**Hand-over after the visit to the tooling hire firm**

They rent robot tooling to small factories by the week and want 1,500 pneumatic parallel grippers a year: two jaws, size 40. Hirers knock them about, set fingers unevenly and return them dirty. The firm's technicians then change seals with hand tools and regrease. They must not be able to reassemble a unit wrongly.

What it must do:
- Move each jaw at least 10 mm, both together, and open in 66 ms at 6 bar. Supply is 3 to 8 bar.
- Give 300 N per jaw opening and 270 N closing at 6 bar, measured at the jaw, even with tired grease.
- Carry on each jaw, at rest, 1,500 N vertically, 80 N m about the line of travel and 60 N m tipping along it. Vertical jaw play: 0.02 mm at most.
- Weigh under 0.95 kg. Bare units go into case slots 52 mm wide and 62 mm deep, open at the ends.
- Reach IP40. Hire contracts forbid bronze and PTFE. Cells are fenced, so grip may be lost when the air fails.

What it must fit:
- Adapter plates: four holes, 66 x 39 mm, M5 from above or M6 from below; two 5 mm dowels 68 mm apart. Side mounting: two M6, 66 mm apart, 25 mm up, with 9 mm sleeves.
- Fingers: on top of each jaw two M6, 20 mm apart, with 9 mm sleeves, the inner ones 47 mm apart when shut; on each end two M5, 13.5 mm apart, with 7 mm sleeves.
- M5 air fittings and two position switches, all on one long side. Switch grooves: mouth 5.2 mm, undercut 6.4 mm, 5 mm deep. Some plates feed air through the mounting face instead.

The works cost should stay under €230. It is a job for our milling and grinding shop. We have no gear-cutting or spark-erosion machine, and there is no money for casting or moulding tools.

---

**What uneven fingers and tired grease ask for**

1. **Load cases.** I take friction as 0.1 with fresh grease and 0.15 with tired grease, and allow 40 N for the seals. The hard case is a badly set finger that meets the work alone: one jaw then takes the whole piston force, at up to 8 bar.

2. **One piston and a wedge.** Two opposed pistons would push the jaws directly, but need racks and a pinion to keep them together, and we can't cut teeth. A single upright piston lifting a double-ended wedge moves both jaws from one piece.

**Force inside 52 mm, travel inside 62 mm**

3. **The slope is 39° from the piston axis.** A piston stroke of 12.6 mm gives 12.6 x tan 39° = 10.2 mm per jaw. With tired grease a jaw gets (piston force - 40)/2 x (1/tan 47.5° - 0.15), or 0.765 of its half.
   - At 45° the same piston opens with only about 230 N.
   - At 30° the stroke grows by 5 mm. That counts twice, in the cylinder and above the guide floor, and makes the gripper 65 mm high.

4. **The bore is an oval, 36 x 46 mm.** Closing with 270 N needs 746 N at the piston. With a 12 mm rod that means 1,356 mm² of bore, or 41.6 mm if round. Even in a body 52 mm wide, a round bore leaves 0.3 mm under the switch grooves. The oval has 1,378 mm² and leaves 2.5 mm in a 51 mm body, 1.7 mm at the mouth. It lifts with 827 N and pulls with 759 N at 6 bar. Catalogue rings stretch into the oval grooves, by about 4% on the piston and 2% on the base cover, so no seal mould is needed.

5. **The rod guide dips into the piston.** Bush and rod seal sit in a boss under the bore's roof, and the piston has a cup that rises round it. A flat piston would add 8.6 mm and bring the height to 63.8 mm. The boss's end is the upper stop. A collar on the base cover is the lower one.

**Hooks that a plain wheel can grind**

6. **Hook and groove are open to one side.** The wedge must pull as well as push. A closed T-groove in a hardened jaw would need spark erosion. L-shaped hooks, 3.44 mm thick, leave every working face open to a plain wheel. The faces overlap across the centre line, so the pull hardly twists the wedge.
   - Worst case: closing at 8 bar on one finger, near the open end. The hook pulls with (1,012 - 40)/sin 44.7° = 1,380 N.
   - The jaw's lip is 3.2 mm thick and loaded over 7.2 mm, at a lever of 3.25 mm: 1,380 x 3.25/(7.2 x 3.2²/6) = 365 MPa.
   - The wall that carries the lip is 3.7 mm thick, its middle 5.1 mm from the load: 1,380 x 5.1/(7.2 x 3.7²/6) + 1,380/(7.2 x 3.7) = 480 MPa.
   - Jaws and wedge are therefore case-hardened 16MnCr5, which also gives fingers steel threads.

7. **The wedge is separate from the rod.** The jaws can only be hooked on from the side, which is impossible inside the guide. So the three are hooked together outside and slid in as one, and a screw then joins wedge and rod.

8. **The rod is 12 mm hardened shafting in a polyamide bush.** The bush is 8 mm long and free of PTFE; a UHMW-PE band guides the piston. One finger alone at 6 bar puts (827 - 40)/tan 44.7° = 795 N across the wedge.
   - Spread straight over the bush, that is 795/(12 x 8) = 8 MPa.
   - Closing near the open end is worse, since the band is then only 5.2 mm from the bush's middle. The hook pulls with 726 N across and 719 N along the rod, 25.8 mm above the band and 13.6 mm beside the axis: (726 x 25.8 - 719 x 13.6)/5.2 = 1,720 N, or 18 MPa. The band takes 1,720 - 726 = 994 N on 36 x 2.5 mm, or 11 MPa. At 8 bar both are a third more. This is the weak spot of the nested layout, and it stays open: without proof from the materials' limits, bush or band must grow.
   - Opening at 8 bar, one finger also puts 1,062 x 17.6 - 1,073 x 3.45 = 15,000 N mm on the wedge's seat, which one M5 screw must hold; whether its preload keeps the seat shut isn't worked out.

**A guide that fits its jaws**

9. **The housing is aluminium 7075, hard anodised.** It holds about 135 cm³ of metal: 0.38 kg in aluminium, 1.06 kg in steel, which alone breaks the mass limit. The jaws run in a T-slot 27 x 13 mm with a 15 mm neck.
   - Open, about 26 mm of flange stays under the lips. 80 N m then bends the jaw's neck with 80,000/(26 x 14.9²/6) = 83 MPa.
   - The lips are 7.5 mm thick. A couple of about 3.6 kN, 3 mm from their root, gives 3,600 x 3/(26 x 7.5²/6) = 44 MPa.
   - The heads of the M5 mounting screws leave 1.5 mm of wall beside the slot, so this place gets a proof load.

10. **Jaws are graded, not the slot ground.** Cutter, coat and grinding vary the 0.03 mm height play by 0.015 mm. Four height grades, 0.01 mm apart, take that up, and four neck grades, 0.02 mm apart, do the same at the neck. With three height grades the widest slot would keep 0.025 mm. The price is that a jaw belongs to its housing, and one from another unit would slide in just as well.
   - A 3 mm pin in each side wall therefore reaches 2.1 mm into a groove in the jaw's flange, and stops the jaw 1 mm beyond its travel.
   - The pins are glued in, 4.3 mm below the surface, where hand tools can't grip them. Worn jaws go back to the works, which drills the soft pins out.

**Air, switches and grease**

11. **Drillings of 2.7 mm lead to both sides of the piston.** Opening takes 1,378 x 12.6 = 17.4 cm³ in 66 ms, or 46 m/s in the drilling. Milled windows join the drillings to the bore. The mouth of the bore is 0.4 mm wider per side, which keeps the piston seal off the lower window. The drillings continue through the base cover as plugged M3 ports for plates that feed air from below.

12. **Four magnets sit in the crown, two per side.** The piston then works either way round. The switch grooves run out at the base, through a notch in the cover. Two plugged M5 ports reach the guide for grease or sealing air.

13. **A stainless cover closes the guide's middle.** The jaws' inner ends run 0.3 mm beneath it, so the guide stays covered when they open. One of its four screws sits 3 mm out of the rectangle. In a plain rectangle the cover would also go on upside down, with its screw heads standing proud.

**Making 1,500 a year without tools to pay off**

- Housing: milled from bar in six set-ups, bore polished, hard anodised, gauged.
- Jaws and wedge: milled soft, tumbled, case hardened, ground on their working faces. Roots of R0.5 stay in the loaded corners.
- Rod: cut from h6 shafting; one program turns and taps each end.
- Piston (7075) and base cover (6061): milled in two set-ups, anodised.
- Top cover: laser-cut 304 sheet, countersunk in a jig.
- Bought: seals, band strip, bush, magnets, pins, screws and plugs.

**Putting it together, and stripping it after a hire**

1. Lay the wedge screw in the wedge and hook on two jaws of the housing's grades.
2. Press in the bush, fold in the rod seal, and grease.
3. With jaws open and wedge raised, slide the three into the guide from one end. Glue a stop pin into each long side; a shouldered punch sets its depth.
4. Fit magnets, seal, band, O-ring and rod to the piston. Push it in from below to its upper stop, and drive the wedge screw from above.
5. Screw on the base cover with its O-rings, then the top cover. Fit the plugs.

For new seals, both covers and the wedge screw come off and the piston drops out. The jaws stay in the guide.

**Check against the brief**

- Travel 10 mm: met only at the drawn sizes, 10.2 mm less about 0.1 mm of hook play. Coats and the stops' tolerances must share the 0.1 mm left, but ISO 2768-m allows ±0.2 mm from the cover's seat to the boss, which alone costs 0.2 x tan 39° = 0.16 mm. The stops need closer tolerances or a longer stroke, to be measured after running in.
- 300/270 N: 358/327 N with fresh grease and 301/275 N with tired grease, at guide height. So thin a margin must be tested. Fingers that grip 50 mm up lose roughly a quarter.
- 66 ms: to be tested.
- 3 to 8 bar: at 3 bar a jaw still closes with about 150 N with fresh grease. One-finger loading at 8 bar near the open end is to be tested on the bush, the jaw's wall and the wedge's screw. First the bush's and band's limits, the screw's preload, and notch stress and fatigue at the jaw's R0.5 roots must be worked out.
- 1,500 N, 80 and 60 N m: to be tested. Under 80 N m the jaw's neck and the lips are moderately stressed, but the 60 N m and the thin wall beside the slot aren't worked out, and must be before release.
- Play of 0.02 mm: met by grading. Slots with up to 0.04 mm before grading meet it with the three thinner grades. The fourth, 0.03 mm thicker than the thinnest, serves the rest: at the limit it leaves 0.045 - 0.03 = 0.015 mm.
- Mass: met, about 820 g estimated.
- Case slot: met, 51 mm wide and 55.2 mm high.
- IP40: met by the gaps, all under 1 mm. There are no wipers, so fine dust gets in.
- No bronze or PTFE: met by the pieces; grease and thread sealant must be specified free of PTFE too.
- Mounting, fingers, fittings, switches: met in their sizes, but M5 from above stays open. The M5 screws pass the M6 threads' 5.1 mm core, so plate threads must be true to the dowels within 0.06 mm. The firm must be asked whether its plates are. Switching points are to be tested.
- Seal change and regreasing with hand tools: met.
- No wrong assembly: missed at the ports. A plug taken out for regreasing also fits the M5 air ports, so the grease ports need another thread. Otherwise met: the piston and the rod work either way round, and both covers have uneven screws that fit one way. The stop pins keep the jaws in their own guide.
- €230: not costed. Bar and sheet stock, catalogue seals, bought shafting and one jaw design for both sides serve it.

design.py (build123d, millimetres) builds the pieces and their assembly, and ends with product, the parts list, where each made piece names the folder of its shop programs. Its other words: bodies: what moves as one, the first standing still; joins: how the copies of a body hold; joints: a tree, each at 0 in the pose drawn; flexible: thin and springy; stops: copies that meet at the end of a range; loops: pins that close a linkage; order: each copy with the way it comes from, and how far; show: about six seconds of the product at work; stands: false if it is held, hung or bolted down; mounted: what a wall, door or bench holds; along: threaded on before the wire is fixed; in_place: wound, tied or threaded where it sits; carries: the load of its use; yearly: how many are made in a year; spec: the ratings, loads, sizes and flows of such a product; aside: pushed off its place meanwhile; drives: what moves each axis; tools: tool points with their payload; tolerances: datums, sizes and fits that matter, by piece.

FILE: design.py
"""Two-jaw pneumatic parallel gripper, size 40: an oval piston lifts a wedge, whose hooks slide two jaws in a T-slot."""
from math import cos, pi, radians, sin, tan

from build123d import *


# Housing. The jaws travel along y, the piston along z, and the ports look toward +x.
WIDTH = 51
HEIGHT = 54
GUIDE_LENGTH = 99  # over the convex ends
END_RADIUS = 130
BLOCK_LENGTH = 80  # the cylinder block under the guide
BLOCK_HEIGHT = 24
EDGE = 0.3  # chamfer on edges and mouths
COAT = 0.03  # hard anodising: half of it grows on each face, so it closes a slot or hole by this much
PORT_FACE = WIDTH / 2

# T-slot
SLOT_FLOOR = 33.5
SLOT_WIDTH = 27
SLOT_HEIGHT = 13
NECK_WIDTH = 15
# The play is what the coat leaves. Sizing cutter, coat and grinding stray 0.015 in height, so no jaw binds.
# For the rated 0.02 in height the slot is gauged, and takes jaws of its grade; the thinnest grade is drawn
GUIDE_PLAY, NECK_PLAY, JAW_GRADES = 0.03, 0.05, (0, 0.01, 0.02, 0.03)
NECK_TOLERANCE = 0.02  # plus or minus, on each wall of the neck; one cutter finishes both from one zero
# The neck is gauged too, and takes the grade of jaw that neither yaws nor is pinched by the mounting screws.
NECK_LEAST_PLAY, NECK_GRADES = 0.03, (-0.02, 0, 0.02, 0.04)  # jaws are ground so much wider than drawn, within 0.005
GUIDE_LEAD = 0.4  # chamfer on each edge of the jaw that enters the slot or leads in it
ROOT = 0.5  # radius in the loaded corners of hardened pieces, and the chamfer that clears it

# Threads: pitch and tap drill
PITCH = {2.5: 0.45, 3: 0.5, 4: 0.7, 5: 0.8, 6: 1}
TAP_DRILL = {2.5: 2.05, 3: 2.5, 4: 3.3, 5: 4.2, 6: 5}
DRILL_POINT = 140

# Mounting: M5 screws from above, M6 from below or across. The M5 pass through the cores of the M6 threads,
# so the adapter plate's threads must lie within 0.06 of their places, counted from its dowels.
MOUNT_X, MOUNT_Y = 19.5, 33
MOUNT_HEAD_D = 9
MOUNT_HEAD_DEPTH = 20
MOUNT_D = 5.4  # from the head's seat down to the thread; the coat leaves more than the 5.3 of ISO 273
MOUNT_THREAD, MOUNT_THREAD_DEPTH, MOUNT_CORE = 6, 14, 5.1  # the core is at the top of 6H
DOWEL_Y, DOWEL_D, DOWEL_DEPTH, DOWEL_DRILL, DOWEL_DRILL_DEPTH = 34, 5, 8, 4.8, 9  # for ISO 8734 dowels
CROSS_Z, CROSS_HEAD_D = 25, 11.5
CROSS_D, CROSS_HEAD_DEPTH = 6.6, 14
SLEEVE_D, SLEEVE_DEPTH = 9, 2.1  # H7 seat for a centring sleeve ZBH-9
SMALL_SLEEVE_D, SMALL_SLEEVE_DEPTH = 7, 1.6  # H7 seat for a centring sleeve ZBH-7
SEAT_EDGE = 0.2

# Air ports, M5 to ISO 16030
PORT_THREAD = 5
PORT_Y, PORT_Z = 24.5, 14.5  # -y opens, +y closes
PORT_DEPTH, PORT_DRILL_DEPTH = 7, 9
PURGE_Y, PURGE_Z = 5.5, 41  # sealing air and grease
AIR_D, AIR_X = 2.7, 9.5  # drillings from the ports to the bore
WINDOW_D, WINDOW_HEIGHT, WINDOW_SHORT = 12, 1.6, 0.3  # join the drillings to the bore, and end so far from their axes

# Sensor grooves, for T-slot proximity switches 5 mm wide
GROOVE_Y, GROOVE_TOP, GROOVE_MOUTH = 5, 36, 5.2
GROOVE_LIP = 1.8
GROOVE_WIDTH, GROOVE_DEPTH = 6.4, 5  # the undercut that the switches clamp in

# Base cover. Its spigot seals in the mouth of the bore with an O-ring in a closed groove, squeezed by 23%.
RECESS_LENGTH, RECESS_DEPTH = 56, 4
BASE_Z = 0.1  # the gripper stands on its feet, never on the cover
BASE_LENGTH, BASE_THICKNESS = RECESS_LENGTH - 0.3, RECESS_DEPTH - BASE_Z
NOTCH_LENGTH, NOTCH_DEPTH, NOTCH_RADIUS = 20, 5, 3  # the switches and their cables pass here
SPIGOT_HEIGHT, SPIGOT_PLAY = 3, 0.12
GASKET_BORE, GASKET_CORD, GASKET_GROOVE_DEPTH, GASKET_GROOVE_WIDTH, GASKET_LAND = 40, 1.5, 1.15, 1.9, 0.5  # depth from the mouth
COLLAR_D, COLLAR_GAP = 32, 6  # the piston's lower stop, and the way for the air through it
POCKET_D, BASE_FLOOR = 28, 2  # takes the piston's hub
PORT_RING_BORE, PORT_RING_CORD, PORT_SEAT_D, PORT_SEAT_DEPTH = 3, 1, 5, 0.75  # O-rings round the drillings
BASE_SCREW_X, BASE_SCREW_FRONT, BASE_SCREW_REAR = 19.5, 18.5, 21.5  # unequal in y, so the cover fits one way only
BASE_THREAD, BASE_SCREW_LENGTH, BASE_THREAD_DEPTH, BASE_DRILL_DEPTH = 4, 12, 9.5, 12
BASE_SCREW_HOLE, BASE_PORT_THREAD = 4.5, 3

# Cylinder: an oval with a tenth more area than a 40 mm bore, polished to Ra 0.4
BORE_WIDTH, BORE_LENGTH = 36, 46
MOUTH_STEP, LEAD_ANGLE = 0.4, 30  # the mouth is so much wider a side, and keeps the piston seal off the lower window
STROKE = 12.6  # gives each jaw 10 mm after backlash, coats and tolerances
ROOF_GAP = 0.5  # for the air, over the raised piston
ARC_Y = (BORE_LENGTH - BORE_WIDTH) / 2  # centres of the oval's ends

# Piston: only its guide band and its seal touch the bore. Groove depths count from the bore.
PISTON_PLAY, PISTON_THICKNESS, PISTON_LAND = 0.4, 8.4, 0.8
PISTON_RING, PISTON_GROOVE_DEPTH, PISTON_GROOVE_WIDTH = 2.62, 2.33, 3  # X-ring AS568-127, squeezed by 11%
BAND_WIDTH, BAND_THICKNESS, BAND_GAP, BAND_GROOVE_DEPTH, BAND_GROOVE_WIDTH = 2.5, 1.55, 1.5, 1.6, 2.6
HUB_D, HUB_GAP, CUP_D = 26, 0.3, 20  # the cup takes the boss of the rod guide
ORING_BORE, ORING_CORD, ORING_SEAT_DEPTH = 6, 1.5, 1.15  # under the rod's end
MAGNET_D, MAGNET_HEIGHT, MAGNET_X, MAGNET_GLUE = 4, 3, 12.6, 0.1  # on both sides, all with the same pole up

# Rod, alike at both ends, and its guide: a bush and a seal in a boss under the roof of the bore
ROD_D, ROD_LEAD, ROD_HOLE = 12, 0.3, 12.4  # h6 shafting; the housing stands clear of it
PILOT_D, PILOT_LENGTH, PILOT_PLAY = 9, 1.5, 0.04  # centres it in piston and wedge
ROD_THREAD, ROD_THREAD_DEPTH, ROD_DRILL_DEPTH, ROD_SCREW_HOLE = 5, 9, 11.5, 5.5
PISTON_SCREW_LENGTH, WEDGE_SCREW_LENGTH = 12, 10
BUSH_D, BUSH_LENGTH, BUSH_SHOULDER = 14, 8, 1  # H7 seat for a polymer sleeve bearing to ISO 3547
BUSH_PRESS, BUSH_PLAY = 0.04, 0.06  # over its seat as sold, and over the rod once the seat has closed its bore to E10
ROD_RING, ROD_GROOVE_D, ROD_GROOVE_WIDTH = 2, 15.55, 2.4  # O-ring 12 x 2, squeezed by 11%
BOSS_D, BOSS_LIP = 19, 1.1  # its end is the piston's upper stop

# Heights in the cylinder, with the jaws shut
SPIGOT_Z = RECESS_DEPTH + SPIGOT_HEIGHT
GASKET_Z = RECESS_DEPTH + GASKET_LAND + GASKET_GROOVE_WIDTH / 2
PISTON_Z = SPIGOT_Z + WINDOW_HEIGHT
BAND_Z = PISTON_Z + PISTON_LAND + BAND_GROOVE_WIDTH / 2
PISTON_SEAL_Z = BAND_Z + PISTON_LAND + (BAND_GROOVE_WIDTH + PISTON_GROOVE_WIDTH) / 2
CROWN_Z = PISTON_Z + PISTON_THICKNESS
HUB_Z = BASE_Z + BASE_FLOOR + HUB_GAP
ROOF_Z = CROWN_Z + STROKE + ROOF_GAP
BUSH_Z = SLOT_FLOOR - BUSH_SHOULDER - BUSH_LENGTH
ROD_SEAL_Z = BUSH_Z - ROD_GROOVE_WIDTH / 2
BOSS_Z = BUSH_Z - ROD_GROOVE_WIDTH - BOSS_LIP
CUP_Z = BOSS_Z - STROKE

# Wedge and jaws hook into each other from the side, so that a plain wheel runs through every working face.
# The faces overlap across x = 0, and the pull doesn't twist the wedge.
WEDGE_ANGLE = 39  # from the piston axis
HEAD_WIDTH, HEAD_HEIGHT, HEAD_LENGTH = 14.5, 6.9, 39.5
HOOK_Y = 14.8  # where the jaw's slope passes the top of the head
HOOK_THICKNESS, LIP_THICKNESS = 3.5, 3.2
HOOK_TIP, LIP_TIP = 3.5, -2.5  # in x, on the +y side
HOOK_PLAY, SIDE_PLAY, LIP_PLAY = 0.06, 0.25, 0.3
BLUNT = 0.5  # a land where a slope runs out
WEDGE_BORE_D, WEDGE_BORE_DEPTH, WEDGE_PILOT_DEPTH = 10, 2.9, 1.7  # for the screw's head and the rod
HEAD_Z = SLOT_FLOOR + 0.2  # the wedge stays over the slot's floor
HEAD_TOP = HEAD_Z + HEAD_HEIGHT
ROD_LENGTH = HEAD_Z - CUP_Z  # between its shoulders
JAW_STROKE = STROKE * tan(radians(WEDGE_ANGLE))

# Top cover
COVER_WIDTH, COVER_LENGTH, COVER_RADIUS = 32, 30.5, 4
COVER_THICKNESS, COVER_RECESS, COVER_PLAY = 1.5, 0.5, 0.3  # it stands 1 proud
COVER_SCREW_X, COVER_SCREW_Y = 12, 11.5
COVER_ODD_Y = 8.5  # one screw sits out of the rectangle, so the cover fits one way only
COVER_THREAD, COVER_SCREW_LENGTH, COVER_SCREW_HOLE = 2.5, 6, 4
COVER_THREAD_MOUTH = 0.5  # the heads reach through the cover, and stay clear of this chamfer in the housing
COVER_Z = HEIGHT - COVER_RECESS

# Jaw, shut: y counts from the gripper's axis, z from the jaw's sole
JAW_Z = SLOT_FLOOR + (COAT + GUIDE_PLAY) / 2
JAW_INNER = 0.5
JAW_STEP, JAW_END = 16, 50
JAW_PROUD = 1.2
JAW_HEIGHT = HEIGHT + JAW_PROUD - JAW_Z
JAW_NOSE_HEIGHT = COVER_Z - 0.3 - JAW_Z  # the part that runs under the cover
JAW_NECK = NECK_WIDTH - COAT - NECK_PLAY
FLANGE_WIDTH, FLANGE_HEIGHT = SLOT_WIDTH - 0.4, SLOT_HEIGHT - COAT - GUIDE_PLAY
FLANGE_CORNER = 4  # leads the jaw in, and keeps the grease port open
WAY_X = 8.5  # the way for the wedge's middle reaches so far across
RELIEF_X, RELIEF = -7, 1.2  # beyond the hook the slope steps back, for the cutter's shank
LIP_TOP, LIP_FOOT, FLANGE_LAND = JAW_NOSE_HEIGHT - 1.3, 0.8, 1.5  # the lip and the flange end blunt
FINGER_Y, FINGER_PITCH, FINGER_THREAD = 23.5, 20, 6
FINGER_THREAD_DEPTH, FINGER_DRILL_DEPTH = 10, 12.5
END_PITCH, END_Z, END_THREAD = 13.5, 5.5, 5
END_THREAD_DEPTH, END_DRILL_DEPTH = 10, 12.5

# Stop pins, one in each side wall: they keep the jaws in their guide, and lie too deep for hand tools
PIN_D, PIN_LENGTH = 3, 10
PIN_Y, PIN_Z = 24, SLOT_FLOOR + SLOT_HEIGHT / 2
PIN_TIP, PIN_FLOOR = 11.2, 10.8  # in x: the pin's inner end, and the floor of its groove in the jaw's flange
PIN_PLAY = 1  # all round the pin, so that the piston's stops act first

# Standard parts. The M5 screws are tightened to 5 N m, the M4 to 2 and the M2.5 to 0.5.
SCREW_HEAD = {2.5: 5.6, 4: 8.96, 5: 11.2}  # ISO 10642
SCREW_KEY = {2.5: 1.5, 4: 2.5, 5: 3}
SCREW_SUNK = {2.5: 0.2, 4: 0.1, 5: 0.1}
BUTTON_D, BUTTON_HEIGHT = 9.5, 2.75  # ISO 7380 M5
PLUG_KEY = {3: 1.5, 5: 2.5}  # ISO 4026, as long as they are thick
PLUG_SUNK = {3: 0.1, 5: 0.25}

# Patterns
CORNERS = ((1, 1), (-1, 1), (-1, -1), (1, -1))
MOUNT_HOLES = [(i * MOUNT_X, j * MOUNT_Y) for i, j in CORNERS]
BASE_SCREWS = [(i * BASE_SCREW_X, j * (BASE_SCREW_FRONT if i > 0 else BASE_SCREW_REAR)) for i, j in CORNERS]
COVER_SCREWS = [(COVER_SCREW_X, COVER_ODD_Y), *[(i * COVER_SCREW_X, j * COVER_SCREW_Y) for i, j in CORNERS[1:]]]
MAGNETS = [(i * MAGNET_X, j * GROOVE_Y) for i, j in CORNERS]
DOWEL_HOLES = [(0, -DOWEL_Y), (0, DOWEL_Y)]
AIR_HOLES = [(AIR_X, -PORT_Y), (AIR_X, PORT_Y)]
AIR_DEPTH = PORT_FACE - AIR_X + AIR_D / 2
AIR_TOPS = (PORT_Z + AIR_D, ROOF_Z)
FINGER_HOLES = [(0, FINGER_Y), (0, FINGER_Y + FINGER_PITCH)]
END_HOLES = [(-END_PITCH / 2, END_Z), (END_PITCH / 2, END_Z)]
STOP_PINS = [Location((side * PORT_FACE, side * PIN_Y, PIN_Z), (0, side * 90, 0)) for side in (-1, 1)]
WINDOW_AT = Vector(AIR_X, PORT_Y) - Vector(AIR_X, PORT_Y - ARC_Y).normalized() * (WINDOW_D / 2 + WINDOW_SHORT)
WINDOWS = [(WINDOW_AT.X, -WINDOW_AT.Y, PISTON_Z), (WINDOW_AT.X, WINDOW_AT.Y, ROOF_Z)]  # their upper faces


def point_length(d):
    """How far a drill's point runs ahead of its full diameter."""
    return d / 2 / tan(radians(DRILL_POINT / 2))


def countersink_d(thread):
    return SCREW_HEAD[thread] + 2 * SCREW_SUNK[thread]


def hole(*steps, mouth=EDGE, point=False):
    """The room of a stepped hole that runs down from z = 0: steps are (diameter, depth), mouth is its chamfer."""
    outline, top = [(0, 0), (steps[0][0] / 2 + mouth, 0)], mouth
    for d, depth in steps:
        outline += [(d / 2, -top), (d / 2, -depth)]
        top = depth
    outline.append((0, -top - point * point_length(steps[-1][0])))
    with BuildPart() as room:
        with BuildSketch(Plane.XZ):
            Polygon(*dict.fromkeys(outline), align=None)
        revolve(axis=Axis.Z)
    return room.part


def countersunk_hole(thread, d, depth):
    return hole((d, depth), mouth=(countersink_d(thread) - d) / 2)


def oval(less=0):
    """The outline of the bore, smaller by `less` on every side."""
    with BuildSketch() as outline:
        SlotOverall(BORE_LENGTH - 2 * less, BORE_WIDTH - 2 * less, rotation=90)
    return outline.sketch


def base_outline():
    """The outline of the base cover, with the notch under the sensor grooves."""
    with BuildSketch() as outline:
        Rectangle(WIDTH, BASE_LENGTH)
        with Locations((PORT_FACE, 0)):
            RectangleRounded(2 * NOTCH_DEPTH, NOTCH_LENGTH, NOTCH_RADIUS, mode=Mode.SUBTRACT)
    return outline.sketch


def flank(z, behind=0):
    """The y, at height z with the jaws shut, of a plane that lies `behind` the jaw's slope, toward the axis."""
    return HOOK_Y + (HEAD_TOP - z) * tan(radians(WEDGE_ANGLE)) - behind / cos(radians(WEDGE_ANGLE))


def across_slope(origin_z, side=1):
    """The plane of a hook's section, for a piece whose origin stands at origin_z: its y points from the jaw's slope toward the axis."""
    angle = radians(WEDGE_ANGLE)
    return Plane(origin=(0, side * HOOK_Y, HEAD_TOP - origin_z), x_dir=(side, 0, 0), z_dir=(0, side * sin(angle), -cos(angle)))


def under(points, z):
    """Places for holes that are drilled upward from height z."""
    return [Location((x, y, z), (180, 0, 0)) for x, y in points]


def on_side(y, z, side=1):
    """Places for a pair of holes in the port face (1) or the rear face (-1)."""
    return [Location((side * PORT_FACE, j * y, z), (0, side * 90, 0)) for j in (-1, 1)]


def make_housing():
    with BuildPart() as housing:
        # Guide block with convex ends, on the cylinder block
        with BuildSketch(Plane.XY.offset(BLOCK_HEIGHT)):
            Rectangle(WIDTH, GUIDE_LENGTH + 2)
            for side in (-1, 1):
                with Locations((0, side * (GUIDE_LENGTH / 2 - END_RADIUS))):
                    Circle(END_RADIUS, mode=Mode.INTERSECT)
        extrude(amount=HEIGHT - BLOCK_HEIGHT)
        with BuildSketch():
            Rectangle(WIDTH, BLOCK_LENGTH)
        extrude(amount=BLOCK_HEIGHT)
        levels = housing.edges().group_by(Axis.Z)
        chamfer(levels[0] + levels[-1], EDGE)

        # T-slot with its lead-ins, and the seat of the top cover
        with BuildSketch(Plane.XZ):
            with Locations((0, SLOT_FLOOR)):
                Rectangle(SLOT_WIDTH, SLOT_HEIGHT, align=(Align.CENTER, Align.MIN))
                Rectangle(NECK_WIDTH, HEIGHT, align=(Align.CENTER, Align.MIN))
            with Locations((-NECK_WIDTH / 2, SLOT_FLOOR + SLOT_HEIGHT), (NECK_WIDTH / 2, SLOT_FLOOR + SLOT_HEIGHT)):
                RegularPolygon(ROOT, 4)  # the lips clear the root of the jaw's neck
        extrude(amount=GUIDE_LENGTH, both=True, mode=Mode.SUBTRACT)
        for near, far in ((0, SLOT_WIDTH / 2 - EDGE), (SLOT_WIDTH / 2 - EDGE / 2, SLOT_WIDTH / 2 + EDGE / 2)):  # neck, roof and floor, then the sides
            ends = housing.faces().filter_by(GeomType.CYLINDER).sort_by(SortBy.AREA)[-2:].edges()
            chamfer(ends.filter_by(lambda e: near <= abs(e.center().X) < far and e.center().Z > BLOCK_HEIGHT + EDGE), EDGE)
        with BuildSketch(Plane.XY.offset(COVER_Z)):
            RectangleRounded(COVER_WIDTH + 2 * COVER_PLAY, COVER_LENGTH + 2 * COVER_PLAY, COVER_RADIUS + COVER_PLAY)
        extrude(amount=COVER_RECESS, mode=Mode.SUBTRACT)
        with Locations([(x, y, COVER_Z) for x, y in COVER_SCREWS]):
            add(hole((COVER_THREAD, COVER_Z - SLOT_FLOOR - SLOT_HEIGHT), mouth=COVER_THREAD_MOUTH), mode=Mode.SUBTRACT)

        # Recess for the base cover, and the oval bore with its wider mouth and two lead-ins
        with BuildSketch():
            Rectangle(WIDTH, RECESS_LENGTH)
        extrude(amount=RECESS_DEPTH, mode=Mode.SUBTRACT)
        for wider, start, end in ((MOUTH_STEP, RECESS_DEPTH, PISTON_Z), (0, PISTON_Z, ROOF_Z)):
            with BuildSketch(Plane.XY.offset(start)):
                add(oval(-wider))
            extrude(amount=end - start, mode=Mode.SUBTRACT)
            with BuildSketch(Plane.XY.offset(start)):
                add(oval(-wider - MOUTH_STEP))
            extrude(amount=MOUTH_STEP / tan(radians(LEAD_ANGLE)), taper=LEAD_ANGLE, mode=Mode.SUBTRACT)
        with Locations(under(BASE_SCREWS, RECESS_DEPTH)):
            add(hole((BASE_THREAD, BASE_THREAD_DEPTH), (TAP_DRILL[BASE_THREAD], BASE_DRILL_DEPTH), point=True), mode=Mode.SUBTRACT)

        # Boss of the rod guide: the bush goes in from below against a shoulder, and the seal's groove lies under it
        with BuildSketch(Plane.XY.offset(BOSS_Z)):
            Circle(BOSS_D / 2)
        extrude(amount=ROOF_Z - BOSS_Z)
        chamfer(housing.edges(Select.LAST).filter_by(GeomType.CIRCLE).sort_by(Axis.Z)[0], EDGE)
        with Locations(under([(0, 0)], BOSS_Z)):
            add(hole((BUSH_D, BUSH_Z + BUSH_LENGTH - BOSS_Z), (ROD_HOLE, SLOT_FLOOR - BOSS_Z)), mode=Mode.SUBTRACT)
        with Locations((0, 0, ROD_SEAL_Z)):
            Cylinder(ROD_GROOVE_D / 2, ROD_GROOVE_WIDTH, mode=Mode.SUBTRACT)

        # Mounting holes: upright, across, and for dowels
        with Locations([(x, y, HEIGHT) for x, y in MOUNT_HOLES]):
            add(hole((MOUNT_HEAD_D, MOUNT_HEAD_DEPTH), (MOUNT_D, HEIGHT)), mode=Mode.SUBTRACT)
        with Locations(under(MOUNT_HOLES, 0)):
            add(hole((MOUNT_THREAD, MOUNT_THREAD_DEPTH)), mode=Mode.SUBTRACT)
        with Locations(under(DOWEL_HOLES, 0)):
            add(hole((DOWEL_D, DOWEL_DEPTH), (DOWEL_DRILL, DOWEL_DRILL_DEPTH), point=True), mode=Mode.SUBTRACT)
        with Locations(on_side(MOUNT_Y, CROSS_Z)):
            add(hole((CROSS_HEAD_D, CROSS_HEAD_DEPTH), (CROSS_D, WIDTH), mouth=SEAT_EDGE), mode=Mode.SUBTRACT)
        with Locations(on_side(MOUNT_Y, CROSS_Z, -1)):  # sleeve seats in the rear face
            add(hole((SLEEVE_D, SLEEVE_DEPTH), mouth=SEAT_EDGE), mode=Mode.SUBTRACT)

        # Working ports, and their ways to the two sides of the piston
        with Locations(on_side(PORT_Y, PORT_Z)):
            add(hole((PORT_THREAD, PORT_DEPTH), (TAP_DRILL[PORT_THREAD], PORT_DRILL_DEPTH), mouth=SEAT_EDGE, point=True), mode=Mode.SUBTRACT)
            add(hole((AIR_D, AIR_DEPTH), mouth=0, point=True), mode=Mode.SUBTRACT)
        for place, top in zip(under(AIR_HOLES, RECESS_DEPTH), AIR_TOPS):
            with Locations(place):
                add(hole((AIR_D, top - RECESS_DEPTH), mouth=0, point=True), mode=Mode.SUBTRACT)
        with Locations(WINDOWS):
            Cylinder(WINDOW_D / 2, WINDOW_HEIGHT, align=(Align.CENTER, Align.CENTER, Align.MAX), mode=Mode.SUBTRACT)

        # Ports for sealing air and grease
        with Locations(on_side(PURGE_Y, PURGE_Z)):
            add(hole((PORT_THREAD, PORT_DEPTH), (TAP_DRILL[PORT_THREAD], PORT_FACE - SLOT_WIDTH / 2), mouth=SEAT_EDGE), mode=Mode.SUBTRACT)

        # Holes for the stop pins, one from each side
        with Locations(STOP_PINS):
            add(hole((PIN_D, PORT_FACE - SLOT_WIDTH / 2), mouth=SEAT_EDGE), mode=Mode.SUBTRACT)

        # Sensor grooves, open toward the base
        run = GROOVE_TOP - GROOVE_MOUTH / 2
        for width, start, depth, taper in (
            (GROOVE_MOUTH, 0, GROOVE_DEPTH, 0),
            (GROOVE_WIDTH, GROOVE_LIP, GROOVE_DEPTH - GROOVE_LIP, 0),
            (GROOVE_MOUTH + 2 * SEAT_EDGE, 0, SEAT_EDGE, 45),
        ):
            with BuildSketch(Plane.ZY.offset(start - PORT_FACE)):
                with Locations((run / 2, -GROOVE_Y), (run / 2, GROOVE_Y)):
                    SlotCenterToCenter(run, width)
            extrude(amount=depth, taper=taper, mode=Mode.SUBTRACT)
    return housing.part


def blunt_ends():
    """Three cuts from the jaw's open side, as corners (y, z) and the x that they reach: the nose with the lip's top, the lip's foot, and the flange."""
    nose, top, root = flank(JAW_Z + JAW_NOSE_HEIGHT - BLUNT), JAW_HEIGHT, HOOK_TIP + SIDE_PLAY - ROOT
    foot, toe = flank(JAW_Z + LIP_FOOT, HOOK_THICKNESS), LIP_FOOT / tan(radians(WEDGE_ANGLE))
    land = flank(JAW_Z + FLANGE_HEIGHT - FLANGE_LAND, -RELIEF)
    return [
        ([(0, LIP_TOP), (nose, LIP_TOP), (nose, top), (0, top)], root),
        ([(foot - toe, 0), (foot + toe, 0), (foot + toe, 2 * LIP_FOOT)], root),
        ([(0, FLANGE_HEIGHT - FLANGE_LAND), (land, FLANGE_HEIGHT - FLANGE_LAND), (land, FLANGE_HEIGHT - GUIDE_LEAD), (land + GUIDE_LEAD, FLANGE_HEIGHT), (0, FLANGE_HEIGHT)], RELIEF_X - RELIEF),
    ]


def make_jaw():
    with BuildPart() as jaw:
        # T-section, stepped down where it runs under the top cover
        with BuildSketch(Plane.XZ.offset(-JAW_END)) as section:
            Rectangle(FLANGE_WIDTH, FLANGE_HEIGHT, align=(Align.CENTER, Align.MIN))
            Rectangle(JAW_NECK, JAW_HEIGHT, align=(Align.CENTER, Align.MIN))
            fillet(section.vertices().group_by(Axis.Y)[1].sort_by(Axis.X)[1:3], ROOT)
        extrude(amount=JAW_END - JAW_INNER)
        with BuildSketch(Plane.XY.offset(JAW_NOSE_HEIGHT)):
            Rectangle(FLANGE_WIDTH, 2 * JAW_STEP)
        extrude(amount=JAW_HEIGHT, mode=Mode.SUBTRACT)
        with BuildSketch():
            with Locations((FLANGE_WIDTH / 2, JAW_INNER)):
                RegularPolygon(FLANGE_CORNER, 4)
        extrude(amount=FLANGE_HEIGHT, mode=Mode.SUBTRACT)

        # Lead-ins round both ends, the sole, the flange and the top
        faces = jaw.faces()
        flange_edges = jaw.edges().filter_by(Plane.XY).filter_by(lambda e: abs(e.center().X) > NECK_WIDTH * 0.75)
        inner_edges = faces.sort_by(Axis.Y)[0].edges().filter_by(lambda e: e.center().Z < JAW_NOSE_HEIGHT - EDGE and e.center().X < WAY_X + EDGE)
        chamfer({*flange_edges, *inner_edges, *faces.sort_by(Axis.Z)[-1].edges(), *faces.sort_by(Axis.Y)[-1].edges()}, GUIDE_LEAD)

        # Sloping groove for the hook, the lip behind it, and the way for the wedge's middle, all open toward -x
        floor, way = HOOK_TIP + SIDE_PLAY, HOOK_THICKNESS + LIP_THICKNESS
        with BuildSketch(across_slope(JAW_Z)) as section:
            Polygon(
                (-FLANGE_WIDTH, -RELIEF), (RELIEF_X - RELIEF, -RELIEF), (RELIEF_X, 0), (floor, 0), (floor, HOOK_THICKNESS),
                (LIP_TIP + ROOT, HOOK_THICKNESS), (LIP_TIP, HOOK_THICKNESS + ROOT), (LIP_TIP, way), (WAY_X, way),
                (WAY_X, JAW_HEIGHT), (-FLANGE_WIDTH, JAW_HEIGHT), align=None,
            )
            fillet(section.vertices().filter_by(lambda v: v.X > 0 and v.Y < way + ROOT), ROOT)
        extrude(amount=JAW_HEIGHT, both=True, mode=Mode.SUBTRACT)
        for corners, x in blunt_ends():
            with BuildSketch(Plane.YZ.offset(x)):
                Polygon(*corners, align=None)
            extrude(amount=-FLANGE_WIDTH, mode=Mode.SUBTRACT)

        # Groove for the stop pin, in the flange's closed side; it never leaves the guide
        with BuildSketch(Plane.YZ.offset(PIN_FLOOR)):
            with Locations((PIN_Y - JAW_STROKE / 2, PIN_Z - JAW_Z)):
                SlotCenterToCenter(JAW_STROKE, PIN_D + 2 * PIN_PLAY)
        extrude(amount=FLANGE_WIDTH, mode=Mode.SUBTRACT)

        # Threads and sleeve seats for the fingers, on top and in the end
        with Locations([(x, y, JAW_HEIGHT) for x, y in FINGER_HOLES]):
            add(hole((SLEEVE_D, SLEEVE_DEPTH), (FINGER_THREAD, FINGER_THREAD_DEPTH), (TAP_DRILL[FINGER_THREAD], FINGER_DRILL_DEPTH), mouth=SEAT_EDGE, point=True), mode=Mode.SUBTRACT)
        with Locations([Location((x, JAW_END, z), (-90, 0, 0)) for x, z in END_HOLES]):
            add(hole((SMALL_SLEEVE_D, SMALL_SLEEVE_DEPTH), (END_THREAD, END_THREAD_DEPTH), (TAP_DRILL[END_THREAD], END_DRILL_DEPTH), mouth=SEAT_EDGE, point=True), mode=Mode.SUBTRACT)
    return jaw.part


def make_wedge():  # a piece apart from its rod, so that it slides in with the jaws
    with BuildPart() as wedge:
        # Each end has a slope, and behind it a groove from one side, which leaves the hook
        Box(HEAD_WIDTH, HEAD_LENGTH, HEAD_HEIGHT, align=(Align.CENTER, Align.CENTER, Align.MIN))
        face, back, floor = HOOK_PLAY / 2, HOOK_THICKNESS - HOOK_PLAY / 2, LIP_TIP - SIDE_PLAY
        middle = HOOK_THICKNESS + LIP_THICKNESS + LIP_PLAY
        for side in (-1, 1):
            with BuildSketch(across_slope(HEAD_Z, side)) as section:
                Polygon(
                    (-HEAD_WIDTH, -HEAD_HEIGHT), (HEAD_WIDTH, -HEAD_HEIGHT), (HEAD_WIDTH, middle), (floor, middle), (floor, back),
                    (HOOK_TIP - ROOT, back), (HOOK_TIP, back - ROOT), (HOOK_TIP, face + ROOT), (HOOK_TIP - ROOT, face), (-HEAD_WIDTH, face), align=None,
                )
                fillet(section.vertices().group_by(Axis.X)[1], ROOT)
            extrude(amount=2 * HEAD_HEIGHT, both=True, mode=Mode.SUBTRACT)

            # The hook's upper edge ends blunt
            with BuildSketch(Plane.YZ.offset(side * (floor + ROOT))):
                with Locations((side * (flank(HEAD_TOP - BLUNT, back) - BLUNT), HEAD_HEIGHT)):
                    Rectangle(2 * BLUNT, 2 * BLUNT)
            extrude(amount=side * HEAD_WIDTH, mode=Mode.SUBTRACT)

        with Locations((0, 0, HEAD_HEIGHT)):
            add(hole((WEDGE_BORE_D, WEDGE_BORE_DEPTH), (ROD_SCREW_HOLE, HEAD_HEIGHT), mouth=SEAT_EDGE), mode=Mode.SUBTRACT)
        fillet(wedge.faces().filter_by(Plane.XY).sort_by(Axis.Z)[1].outer_wire().edges(), SEAT_EDGE)
        with Locations(under([(0, 0)], 0)):
            add(hole((PILOT_D, WEDGE_PILOT_DEPTH)), mode=Mode.SUBTRACT)
    return wedge.part


def make_piston_rod():
    pilot, shoulder, end = (PILOT_D - PILOT_PLAY) / 2, ROD_LENGTH / 2, ROD_LENGTH / 2 + PILOT_LENGTH
    with BuildPart() as rod:
        with BuildSketch(Plane.XZ):
            Polygon(
                (0, 0), (ROD_D / 2, 0), (ROD_D / 2, shoulder - ROD_LEAD / tan(radians(LEAD_ANGLE))), (ROD_D / 2 - ROD_LEAD, shoulder),
                (pilot, shoulder), (pilot, end - EDGE), (pilot - EDGE, end), (0, end), align=None,
            )
        revolve(axis=Axis.Z)
        with Locations((0, 0, end)):
            add(hole((ROD_THREAD, ROD_THREAD_DEPTH), (TAP_DRILL[ROD_THREAD], ROD_DRILL_DEPTH), mouth=SEAT_EDGE, point=True), mode=Mode.SUBTRACT)
        mirror(about=Plane.XY)
    return rod.part


def make_piston():  # the same whichever way round it goes into the bore
    with BuildPart() as piston:
        with BuildSketch():
            add(oval(PISTON_PLAY / 2))
        extrude(amount=PISTON_THICKNESS)
        with BuildSketch():
            Circle(HUB_D / 2)
        extrude(amount=HUB_Z - PISTON_Z)
        levels = piston.faces().filter_by(Plane.XY)
        chamfer([edge for level in levels for edge in level.outer_wire().edges()], EDGE)

        # Grooves for the guide band and the seal
        for z, depth, width in ((BAND_Z, BAND_GROOVE_DEPTH, BAND_GROOVE_WIDTH), (PISTON_SEAL_Z, PISTON_GROOVE_DEPTH, PISTON_GROOVE_WIDTH)):
            with BuildSketch(Plane.XY.offset(z - PISTON_Z)):
                add(oval())
                add(oval(depth), mode=Mode.SUBTRACT)
            extrude(amount=width / 2, both=True, mode=Mode.SUBTRACT)

        # Cup for the rod guide, with the seat for the rod's pilot and its O-ring
        with Locations((0, 0, PISTON_THICKNESS)):
            add(hole((CUP_D, CROWN_Z - CUP_Z)), mode=Mode.SUBTRACT)
        with Locations((0, 0, CUP_Z - PISTON_Z)):
            add(hole((PILOT_D, PILOT_LENGTH + ORING_SEAT_DEPTH)), mode=Mode.SUBTRACT)
        with Locations(under([(0, 0)], HUB_Z - PISTON_Z)):
            add(countersunk_hole(ROD_THREAD, ROD_SCREW_HOLE, CUP_Z - HUB_Z), mode=Mode.SUBTRACT)
        with Locations([(x, y, PISTON_THICKNESS) for x, y in MAGNETS]):
            add(hole((MAGNET_D + MAGNET_GLUE, MAGNET_HEIGHT + MAGNET_GLUE)), mode=Mode.SUBTRACT)
    return piston.part


def make_base_cover():
    with BuildPart() as cover:
        with BuildSketch():
            add(base_outline())
        extrude(amount=BASE_THICKNESS)
        chamfer(cover.edges().group_by(Axis.Z)[0], EDGE)
        chamfer(cover.edges().group_by(Axis.Z)[-1], SEAT_EDGE)

        # Spigot, with the groove of its O-ring
        with BuildSketch(Plane.XY.offset(BASE_THICKNESS)):
            add(oval(SPIGOT_PLAY / 2 - MOUTH_STEP))
        extrude(amount=SPIGOT_HEIGHT)
        chamfer(cover.edges().group_by(Axis.Z)[-1], EDGE)
        with BuildSketch(Plane.XY.offset(GASKET_Z - BASE_Z)):
            add(oval(-MOUTH_STEP))
            add(oval(GASKET_GROOVE_DEPTH - MOUTH_STEP), mode=Mode.SUBTRACT)
        extrude(amount=GASKET_GROOVE_WIDTH / 2, both=True, mode=Mode.SUBTRACT)

        # The collar stops the piston, and the air passes through its gap into the pocket round the hub
        with BuildSketch(Plane.XY.offset(SPIGOT_Z - BASE_Z)):
            Circle(COLLAR_D / 2)
            Rectangle(COLLAR_GAP, COLLAR_D, mode=Mode.SUBTRACT)
        extrude(amount=PISTON_Z - SPIGOT_Z)
        with BuildSketch(Plane.XY.offset(BASE_FLOOR)):
            Circle(POCKET_D / 2)
        extrude(amount=PISTON_Z, mode=Mode.SUBTRACT)

        with Locations(under(BASE_SCREWS, 0)):
            add(countersunk_hole(BASE_THREAD, BASE_SCREW_HOLE, BASE_THICKNESS), mode=Mode.SUBTRACT)
        with Locations(under(AIR_HOLES, 0)):  # M3 ports for supply without hoses
            add(hole((BASE_PORT_THREAD, BASE_THICKNESS), mouth=SEAT_EDGE), mode=Mode.SUBTRACT)
        with Locations([(x, y, BASE_THICKNESS) for x, y in AIR_HOLES]):
            add(hole((PORT_SEAT_D, PORT_SEAT_DEPTH), mouth=0), mode=Mode.SUBTRACT)
    return cover.part


def make_top_cover():
    with BuildPart() as cover:
        with BuildSketch():
            RectangleRounded(COVER_WIDTH, COVER_LENGTH, COVER_RADIUS)
        extrude(amount=COVER_THICKNESS)
        with Locations([(x, y, COVER_THICKNESS) for x, y in COVER_SCREWS]):
            add(countersunk_hole(COVER_THREAD, COVER_SCREW_HOLE, COVER_THICKNESS), mode=Mode.SUBTRACT)
    return cover.part


def x_section(size, at):
    """The four-lobed section of an X-ring, `at` from its axis."""
    lobe = size / 5
    with BuildSketch() as section:
        with Locations((at, 0)):
            RectangleRounded(size, size, lobe)
            with PolarLocations(size * 0.62, 4):
                Circle(size * 0.22, mode=Mode.SUBTRACT)
    return section.sketch


def oval_ring(section):
    """A round seal as it lies in an oval groove."""
    with BuildPart() as ring:
        with BuildSketch(Plane.XZ.offset(-ARC_Y)):
            add(section)
        half = revolve(axis=Axis((0, ARC_Y, 0), (0, 0, 1)), revolution_arc=180)
        with BuildSketch(Plane.XZ):
            add(section)
            mirror(about=Plane.YZ)
        extrude(amount=ARC_Y, both=True)
        mirror(half, about=Plane.XZ)
    return ring.part


def make_piston_seal():
    return oval_ring(x_section(PISTON_RING, (BORE_WIDTH - PISTON_GROOVE_DEPTH) / 2))


def make_base_gasket():
    with BuildSketch() as section:
        with Locations(((BORE_WIDTH - GASKET_GROOVE_DEPTH) / 2 + MOUTH_STEP, 0)):
            Circle(GASKET_CORD / 2)
    return oval_ring(section.sketch)


def make_guide_band():  # a length of strip, with its ends on a straight side, which carries least
    with BuildPart() as band:
        with BuildSketch():
            add(oval(BAND_GROOVE_DEPTH - BAND_THICKNESS))
            add(oval(BAND_GROOVE_DEPTH), mode=Mode.SUBTRACT)
            Rectangle(BORE_WIDTH, BAND_GAP, align=(Align.MAX, Align.CENTER), mode=Mode.SUBTRACT)
        extrude(amount=BAND_WIDTH / 2, both=True)
    return band.part


def make_rod_bush():
    with BuildPart() as bush:
        with BuildSketch():
            Circle((BUSH_D + BUSH_PRESS) / 2)
            Circle((ROD_D + BUSH_PLAY + BUSH_PRESS) / 2, mode=Mode.SUBTRACT)
        extrude(amount=BUSH_LENGTH)
        chamfer(bush.faces().sort_by(Axis.Z)[-1].outer_wire().edges(), EDGE)
    return bush.part


def make_o_ring(bore, cord):
    with BuildPart() as ring:
        Torus((bore + cord) / 2, cord / 2)
    return ring.part


def make_magnet():
    with BuildPart() as magnet:
        Cylinder(MAGNET_D / 2, MAGNET_HEIGHT, align=(Align.CENTER, Align.CENTER, Align.MIN))
        chamfer(magnet.edges().filter_by(GeomType.CIRCLE), SEAT_EDGE)
    return magnet.part


def make_screw(d, length):
    """ISO 10642 countersunk socket screw."""
    head, tip = SCREW_HEAD[d] / 2, d / 10
    with BuildPart() as screw:
        with BuildSketch(Plane.XZ):
            Polygon((0, 0), (0, -length), (d / 2 - tip, -length), (d / 2, tip - length), (d / 2, d / 2 - head), (head, 0), align=None)
        revolve(axis=Axis.Z)
        with BuildSketch():
            RegularPolygon(SCREW_KEY[d] / 2, 6, major_radius=False)
        extrude(amount=-0.44 * d, mode=Mode.SUBTRACT)
    return screw.part


def make_button_screw(d, length):
    """ISO 7380 button head socket screw."""
    head, tip, rim = BUTTON_D / 2, d / 10, 0.15 * BUTTON_HEIGHT
    with BuildPart() as screw:
        with BuildSketch(Plane.XZ):
            with BuildLine():
                Polyline((0.4 * head, BUTTON_HEIGHT), (0, BUTTON_HEIGHT), (0, -length), (d / 2 - tip, -length), (d / 2, tip - length), (d / 2, 0), (head, 0), (head, rim))
                RadiusArc((head, rim), (0.4 * head, BUTTON_HEIGHT), -head)
            make_face()
        revolve(axis=Axis.Z)
        with BuildSketch(Plane.XY.offset(BUTTON_HEIGHT)):
            RegularPolygon(SCREW_KEY[d] / 2, 6, major_radius=False)
        extrude(amount=-0.33 * d, mode=Mode.SUBTRACT)
    return screw.part


def make_stop_pin():
    """ISO 2338 parallel pin."""
    with BuildPart() as pin:
        Cylinder(PIN_D / 2, PIN_LENGTH, align=(Align.CENTER, Align.CENTER, Align.MIN))
        chamfer(pin.edges().filter_by(GeomType.CIRCLE), EDGE)
    return pin.part


def make_plug(d):
    """ISO 4026 set screw."""
    with BuildPart() as plug:
        Cylinder(d / 2, d, align=(Align.CENTER, Align.CENTER, Align.MAX))
        chamfer(plug.edges().filter_by(GeomType.CIRCLE), d / 10)
        with BuildSketch():
            RegularPolygon(PLUG_KEY[d] / 2, 6, major_radius=False)
        extrude(amount=-0.39 * d, mode=Mode.SUBTRACT)
    return plug.part

if __name__ == "__main__":
    jaw, magnet, port_ring = make_jaw(), make_magnet(), make_o_ring(PORT_RING_BORE, PORT_RING_CORD)
    cover_screw, base_screw = make_screw(COVER_THREAD, COVER_SCREW_LENGTH), make_screw(BASE_THREAD, BASE_SCREW_LENGTH)
    side_plug, base_plug, stop_pin = make_plug(PORT_THREAD), make_plug(BASE_PORT_THREAD), make_stop_pin()
    assembly = Compound(children=[
        Location() * make_housing(),  # Housing-1
        Location((0, 0, JAW_Z), (0, 0, 180)) * jaw,  # Jaw-1
        Location((0, 0, JAW_Z)) * jaw,  # Jaw-2
        Location((0, 0, HEAD_Z)) * make_wedge(),  # Wedge-1
        Location((0, 0, HEAD_TOP - WEDGE_BORE_DEPTH)) * make_button_screw(ROD_THREAD, WEDGE_SCREW_LENGTH),  # Wedge screw-1
        Location((0, 0, CUP_Z + ROD_LENGTH / 2)) * make_piston_rod(),  # Piston rod-1
        Location((0, 0, PISTON_Z)) * make_piston(),  # Piston-1
        Location((0, 0, PISTON_SEAL_Z)) * make_piston_seal(),  # Piston seal-1
        Location((0, 0, BAND_Z)) * make_guide_band(),  # Guide band-1
        Location((0, 0, BUSH_Z)) * make_rod_bush(),  # Rod bush-1
        Location((0, 0, ROD_SEAL_Z)) * make_o_ring(ROD_D, ROD_RING),  # Rod seal-1
        Location((0, 0, CUP_Z - PILOT_LENGTH - ORING_SEAT_DEPTH / 2)) * make_o_ring(ORING_BORE, ORING_CORD),  # Rod end O-ring-1
        *[Location((x, y, CROWN_Z - MAGNET_HEIGHT - MAGNET_GLUE)) * magnet for x, y in MAGNETS],  # Magnet
        Location((0, 0, HUB_Z + SCREW_SUNK[ROD_THREAD]), (180, 0, 0)) * make_screw(ROD_THREAD, PISTON_SCREW_LENGTH),  # Piston screw-1
        Location((0, 0, GASKET_Z)) * make_base_gasket(),  # Base gasket-1
        *[Location((x, y, RECESS_DEPTH - PORT_SEAT_DEPTH / 2)) * port_ring for x, y in AIR_HOLES],  # Port O-ring
        Location((0, 0, BASE_Z)) * make_base_cover(),  # Base cover-1
        *[place * base_screw for place in under(BASE_SCREWS, BASE_Z + SCREW_SUNK[BASE_THREAD])],  # Base screw
        *[place * base_plug for place in under(AIR_HOLES, BASE_Z + PLUG_SUNK[BASE_PORT_THREAD])],  # Base plug
        Location((0, 0, COVER_Z)) * make_top_cover(),  # Top cover-1
        *[Location((x, y, COVER_Z + COVER_THICKNESS - SCREW_SUNK[COVER_THREAD])) * cover_screw for x, y in COVER_SCREWS],  # Cover screw
        *[place * Pos(0, 0, -PLUG_SUNK[PORT_THREAD]) * side_plug for place in on_side(PURGE_Y, PURGE_Z)],  # Side plug
        *[place * Pos(0, 0, PIN_TIP - PORT_FACE) * stop_pin for place in STOP_PINS],  # Stop pin
    ])

# Forces: 827 N lift the piston at 6 bar and 759 N lower it. Less about 40 N for the seals, and with a friction of 0.1
# on hooks and guide, each jaw opens with 358 N and closes with 327 N; the rated 300 and 270 N hold up to a friction of 0.15.
BAR, MOST_BAR = 6, 8
PISTON_AREA = pi * BORE_WIDTH**2 / 4 + BORE_WIDTH * (BORE_LENGTH - BORE_WIDTH)
RING_AREA = PISTON_AREA - pi * ROD_D**2 / 4
OPENING_SECONDS = 0.066
JAW_LOAD = 1500  # N along z, at rest
JAW_ROLL, JAW_PITCH, FINGER_LENGTH = 80_000, 60_000, 100  # N mm at rest, and the lever that they act on
FINGER_ROOT = [0, FINGER_Y + FINGER_PITCH / 2, HEIGHT + JAW_PROUD]
FINGER_TIP = [0, FINGER_ROOT[1], SLOT_FLOOR + SLOT_HEIGHT / 2 + FINGER_LENGTH]
HOOK_Z = HEAD_Z + HEAD_HEIGHT / 2
NECK_Z = (SLOT_FLOOR + SLOT_HEIGHT + HEIGHT) / 2
MAGNET_COPIES = [f"Magnet-{n + 1}" for n in range(len(MAGNETS))]

# Supply: compressed air of 3 to 8 bar from the user's 5/2 valve, which also stops the gripper. There is no wiring inside;
# the user's 24 V switches slide into the sensor grooves, either end first, and read the piston's magnets through the wall.
# The magnets travel from z = 15.4 to 28 and give 2.8 mT within 4 mm, so a sensing element at z = 12.5 reports shut and one at 31 open.
product = {
    "name": "Pneumatic parallel gripper, size 40",
    "yearly": 1500,
    "pieces": {
        "Housing": {"folder": "housing", "material": "aluminium 7075-T6", "finish": "hard anodised aluminium"},
        "Jaw": {"folder": "jaw", "material": "case-hardening steel 16MnCr5", "finish": "blackened steel"},
        "Wedge": {"folder": "wedge", "material": "case-hardening steel 16MnCr5", "finish": "steel"},
        "Piston rod": {"folder": "piston_rod", "material": "hardened shaft steel", "finish": "steel"},
        "Piston": {"folder": "piston", "material": "aluminium 7075-T6", "finish": "anodised aluminium"},
        "Base cover": {"folder": "base_cover", "material": "aluminium 6061-T6", "finish": "anodised aluminium"},
        "Top cover": {"folder": "top_cover", "material": "stainless steel 304", "finish": "stainless steel"},
        "Base gasket": {"bought": f"O-ring seal {GASKET_BORE} x {GASKET_CORD} NBR 70", "material": "rubber NBR", "finish": "black rubber", "grams": 0.3},
        "Piston seal": {"bought": f"X-ring seal 36.17 x {PISTON_RING} NBR 70", "material": "rubber NBR", "finish": "black rubber", "grams": 0.8},
        "Guide band": {"bought": f"guide strip {BAND_WIDTH} x {BAND_THICKNESS} UHMW-PE", "material": "HDPE", "finish": "white plastic", "grams": 0.5, "flexible": True},
        "Rod bush": {"bought": f"polymer plain bush {ROD_D} x {BUSH_D} x {BUSH_LENGTH}, bore E10 in an H7 seat, free of PTFE", "material": "PA6-GF30", "finish": "dark grey plastic", "grams": 0.5},
        "Rod seal": {"bought": f"ORING {ROD_D}x{ROD_RING}", "material": "rubber NBR"},
        "Rod end O-ring": {"bought": f"ORING {ORING_BORE}x{ORING_CORD}", "material": "rubber NBR"},
        "Port O-ring": {"bought": f"ORING {PORT_RING_BORE}x{PORT_RING_CORD}", "material": "rubber NBR"},
        "Magnet": {"bought": f"MAGNET {MAGNET_D}x{MAGNET_HEIGHT}"},
        "Piston screw": {"bought": f"ISO10642 M{ROD_THREAD}x{PISTON_SCREW_LENGTH}"},
        "Wedge screw": {"bought": f"ISO7380 M{ROD_THREAD}x{WEDGE_SCREW_LENGTH}"},
        "Base screw": {"bought": f"ISO10642 M{BASE_THREAD}x{BASE_SCREW_LENGTH}", "finish": "zinc steel"},
        "Cover screw": {"bought": f"ISO10642 M{COVER_THREAD}x{COVER_SCREW_LENGTH}", "finish": "zinc steel"},
        "Side plug": {"bought": f"ISO4026 M{PORT_THREAD}x{PORT_THREAD}", "finish": "zinc steel"},
        "Base plug": {"bought": f"ISO4026 M{BASE_PORT_THREAD}x{BASE_PORT_THREAD}", "finish": "zinc steel"},
        "Stop pin": {"bought": f"parallel pin ISO 2338 {PIN_D} m6 x {PIN_LENGTH}, soft stainless steel", "material": "stainless steel 304", "finish": "stainless steel", "grams": 0.6},
    },
    # Datums: the seat of the base cover, one wall of the slot's neck, and the seat of the rod bush
    "tolerances": {"Housing": {
        "general": "ISO 2768-mK",
        "datums": [[-BASE_SCREW_X, 0, RECESS_DEPTH], [-NECK_WIDTH / 2, FINGER_Y, NECK_Z], [0, 0, BUSH_Z + BUSH_LENGTH / 2]],
        "features": [{"at": [side * NECK_WIDTH / 2, FINGER_Y, NECK_Z], "place": NECK_TOLERANCE} for side in (-1, 1)],
    }},
    "bodies": {
        "housing": ["Housing-1"],
        "piston": ["Piston-1", "Piston rod-1", "Wedge-1", "Piston seal-1", "Guide band-1", "Rod end O-ring-1", "Piston screw-1", "Wedge screw-1", *MAGNET_COPIES],
        "near jaw": ["Jaw-1"],
        "far jaw": ["Jaw-2"],
    },
    "joins": [
        ["Rod bush-1", "Housing-1", "press"],
        *[[magnet, "Piston-1", "glue"] for magnet in MAGNET_COPIES],
        # Anaerobic sealant on the plugs, retaining compound on the stop pins, low-strength threadlocker on the screws
        *[[f"Side plug-{n}", "Housing-1", "glue"] for n in (1, 2)],
        *[[f"Stop pin-{n}", "Housing-1", "glue"] for n in (1, 2)],
        *[[f"Base plug-{n}", "Base cover-1", "glue"] for n in (1, 2)],
        *[[screw, "Piston rod-1", "glue"] for screw in ("Piston screw-1", "Wedge screw-1")],
        *[[f"{screw}-{n}", "Housing-1", "glue"] for screw in ("Base screw", "Cover screw") for n in (1, 2, 3, 4)],
    ],
    "joints": [
        {"name": "piston", "type": "slide", "on": "housing", "moves": "piston", "at": [0, 0, BUSH_Z + BUSH_LENGTH / 2], "axis": [0, 0, 1], "range": [0, STROKE]},
        {"name": "near jaw", "type": "slide", "on": "housing", "moves": "near jaw", "at": [0, -FINGER_Y, SLOT_FLOOR + SLOT_HEIGHT / 2], "axis": [0, -1, 0], "range": [0, JAW_STROKE]},
        {"name": "far jaw", "type": "slide", "on": "housing", "moves": "far jaw", "at": [0, FINGER_Y, SLOT_FLOOR + SLOT_HEIGHT / 2], "axis": [0, 1, 0], "range": [0, JAW_STROKE]},
    ],
    "loops": [
        {"between": [name, "piston"], "type": "slot", "at": [0, side * flank(HOOK_Z, HOOK_THICKNESS / 2), HOOK_Z], "axis": [1, 0, 0], "along": [0, side * sin(radians(WEDGE_ANGLE)), -cos(radians(WEDGE_ANGLE))]}
        for name, side in (("near jaw", -1), ("far jaw", 1))
    ],
    "stops": [
        {"joint": "piston", "at": 0, "between": ["Piston-1", "Base cover-1"]},
        {"joint": "piston", "at": STROKE, "between": ["Piston-1", "Housing-1"]},
    ],
    # Rated is the weaker way, closing, at 6 bar; peak is the same at 8 bar.
    "drives": [{"joint": "piston", "by": ["Housing-1", "Piston-1"], "rated": round(RING_AREA * BAR / 10), "peak": round(RING_AREA * MOST_BAR / 10), "speed": round(STROKE / OPENING_SECONDS), "brake": False}],
    # No payload is rated: 540 N of grip hold 2.7 kg by a friction of 0.1, with a safety of 2.
    "tools": [{"on": "Jaw-2", "at": FINGER_ROOT, "payload_kg": 2.7}],
    # Bore, bush, seals, slot and hooks are greased before they go together.
    "order": [
        # Two jaws of the housing's grades, in height and at the neck, are hooked onto the wedge from its sides
        {"put": ["Wedge-1"]},
        {"put": ["Wedge screw-1"], "from": [0, 0, 1], "travel": 15},
        {"put": ["Jaw-1"], "from": [-1, 0, 0], "travel": 25},
        {"put": ["Jaw-2"], "from": [1, 0, 0], "travel": 25},
        {"group": "housing", "steps": [
            {"put": ["Housing-1"]},
            {"put": ["Rod bush-1"], "from": [0, 0, -1], "travel": 40},
            {"put": ["Rod seal-1"], "from": [0, 0, -1], "travel": 30},  # it is folded to enter, and opens into its groove
        ]},
        # They enter the slot as one, with the jaws open, so that the screw passes over its floor
        {"put": ["@housing"], "from": [0, 1, 0], "travel": 115, "aside": {
            "Wedge-1": [0, 0, STROKE], "Wedge screw-1": [0, 0, STROKE], "Jaw-1": [0, -JAW_STROKE, 0], "Jaw-2": [0, JAW_STROKE, 0]}},
        # A shouldered punch sets the depth of the stop pins
        {"put": ["Stop pin-1"], "from": [-1, 0, 0], "travel": 20},
        {"put": ["Stop pin-2"], "from": [1, 0, 0], "travel": 20},
        {"group": "piston", "steps": [
            {"put": ["Piston-1"]},
            {"put": MAGNET_COPIES, "from": [0, 0, 1], "travel": 10},
            {"put": ["Piston seal-1"], "from": [0, 0, 1], "travel": 10},  # a round ring, stretched over the crown into the oval groove
            {"put": ["Guide band-1"], "in_place": "wound"},
            {"put": ["Rod end O-ring-1"], "from": [0, 0, 1], "travel": 15},
            {"put": ["Piston rod-1"], "from": [0, 0, 1], "travel": 15},
            {"put": ["Piston screw-1"], "from": [0, 0, -1], "travel": 15},
        ]},
        # The piston is pushed in to its upper stop, and the wedge screw is driven into the rod between the open jaws
        {"put": ["@piston"], "from": [0, 0, -1], "travel": 40},
        {"group": "base", "steps": [
            {"put": ["Base cover-1"]},
            {"put": ["Base gasket-1"], "from": [0, 0, 1], "travel": 10},  # a round ring, stretched over the spigot into the oval groove
            {"put": ["Port O-ring-1", "Port O-ring-2"], "from": [0, 0, 1], "travel": 10},
        ]},
        {"put": ["@base"], "from": [0, 0, -1], "travel": 15},
        {"put": [f"Base screw-{n}" for n in (1, 2, 3, 4)], "from": [0, 0, -1], "travel": 20},
        {"put": ["Base plug-1", "Base plug-2"], "from": [0, 0, -1], "travel": 10},
        {"put": ["Top cover-1"], "from": [0, 0, 1], "travel": 10},
        {"put": [f"Cover screw-{n}" for n in (1, 2, 3, 4)], "from": [0, 0, 1], "travel": 12},
        {"put": ["Side plug-1", "Side plug-2"], "from": [1, 0, 0], "travel": 12},
    ],
    "show": [
        {"move": {"piston": STROKE}, "seconds": 1.2},
        {"move": {"piston": STROKE / 3}, "seconds": 1},
        {"move": {"piston": STROKE}, "seconds": 0.8},
        {"move": {"piston": 0}, "seconds": 1},
        {"move": {"piston": STROKE}, "seconds": 1},
        {"move": {"piston": 0}, "seconds": 1},
    ],
    "stands": False,
    "mounted": ["Housing-1"],  # bolted to a robot's adapter plate
    "carries": [{"on": ["Jaw-1"], "newtons": JAW_LOAD}],
    "spec": {
        "size": [2 * JAW_END, WIDTH, HEIGHT + JAW_PROUD],
        "grams": 820,
        "ip": 40,
        "mates": [["Housing-1", f"M{PORT_THREAD}"], ["Housing-1", f"M{MOUNT_THREAD}"], ["Jaw-1", f"M{FINGER_THREAD}"], ["Jaw-1", f"M{END_THREAD}"]],
        "work": [{"drive": "piston", "by": "fluid", "out": "near jaw", "travel": 10, "newtons": 2 * 300, "rated": round(PISTON_AREA * BAR / 10)}],
        "loads": [
            {"in": "Housing-1", "bar": MOST_BAR},
            {"on": "Jaw-2", "newtons": JAW_LOAD, "way": [0, 0, 1], "at": FINGER_ROOT},
            {"on": "Jaw-2", "newtons": JAW_ROLL / FINGER_LENGTH, "way": [1, 0, 0], "at": FINGER_TIP},
            {"on": "Jaw-2", "newtons": JAW_PITCH / FINGER_LENGTH, "way": [0, -1, 0], "at": FINGER_TIP},
        ],
        "flows": [
            {"of": "air", "bar": BAR, "in": [PORT_FACE - 2, -PORT_Y, PORT_Z], "out": [0, -COLLAR_D / 2, (SPIGOT_Z + PISTON_Z) / 2], "bore": 1.5},
            {"of": "air", "bar": BAR, "in": [PORT_FACE - 2, PORT_Y, PORT_Z], "out": [0, BORE_WIDTH / 2, ROOF_Z - STROKE / 2], "bore": 1.5},
        ],
    },
}
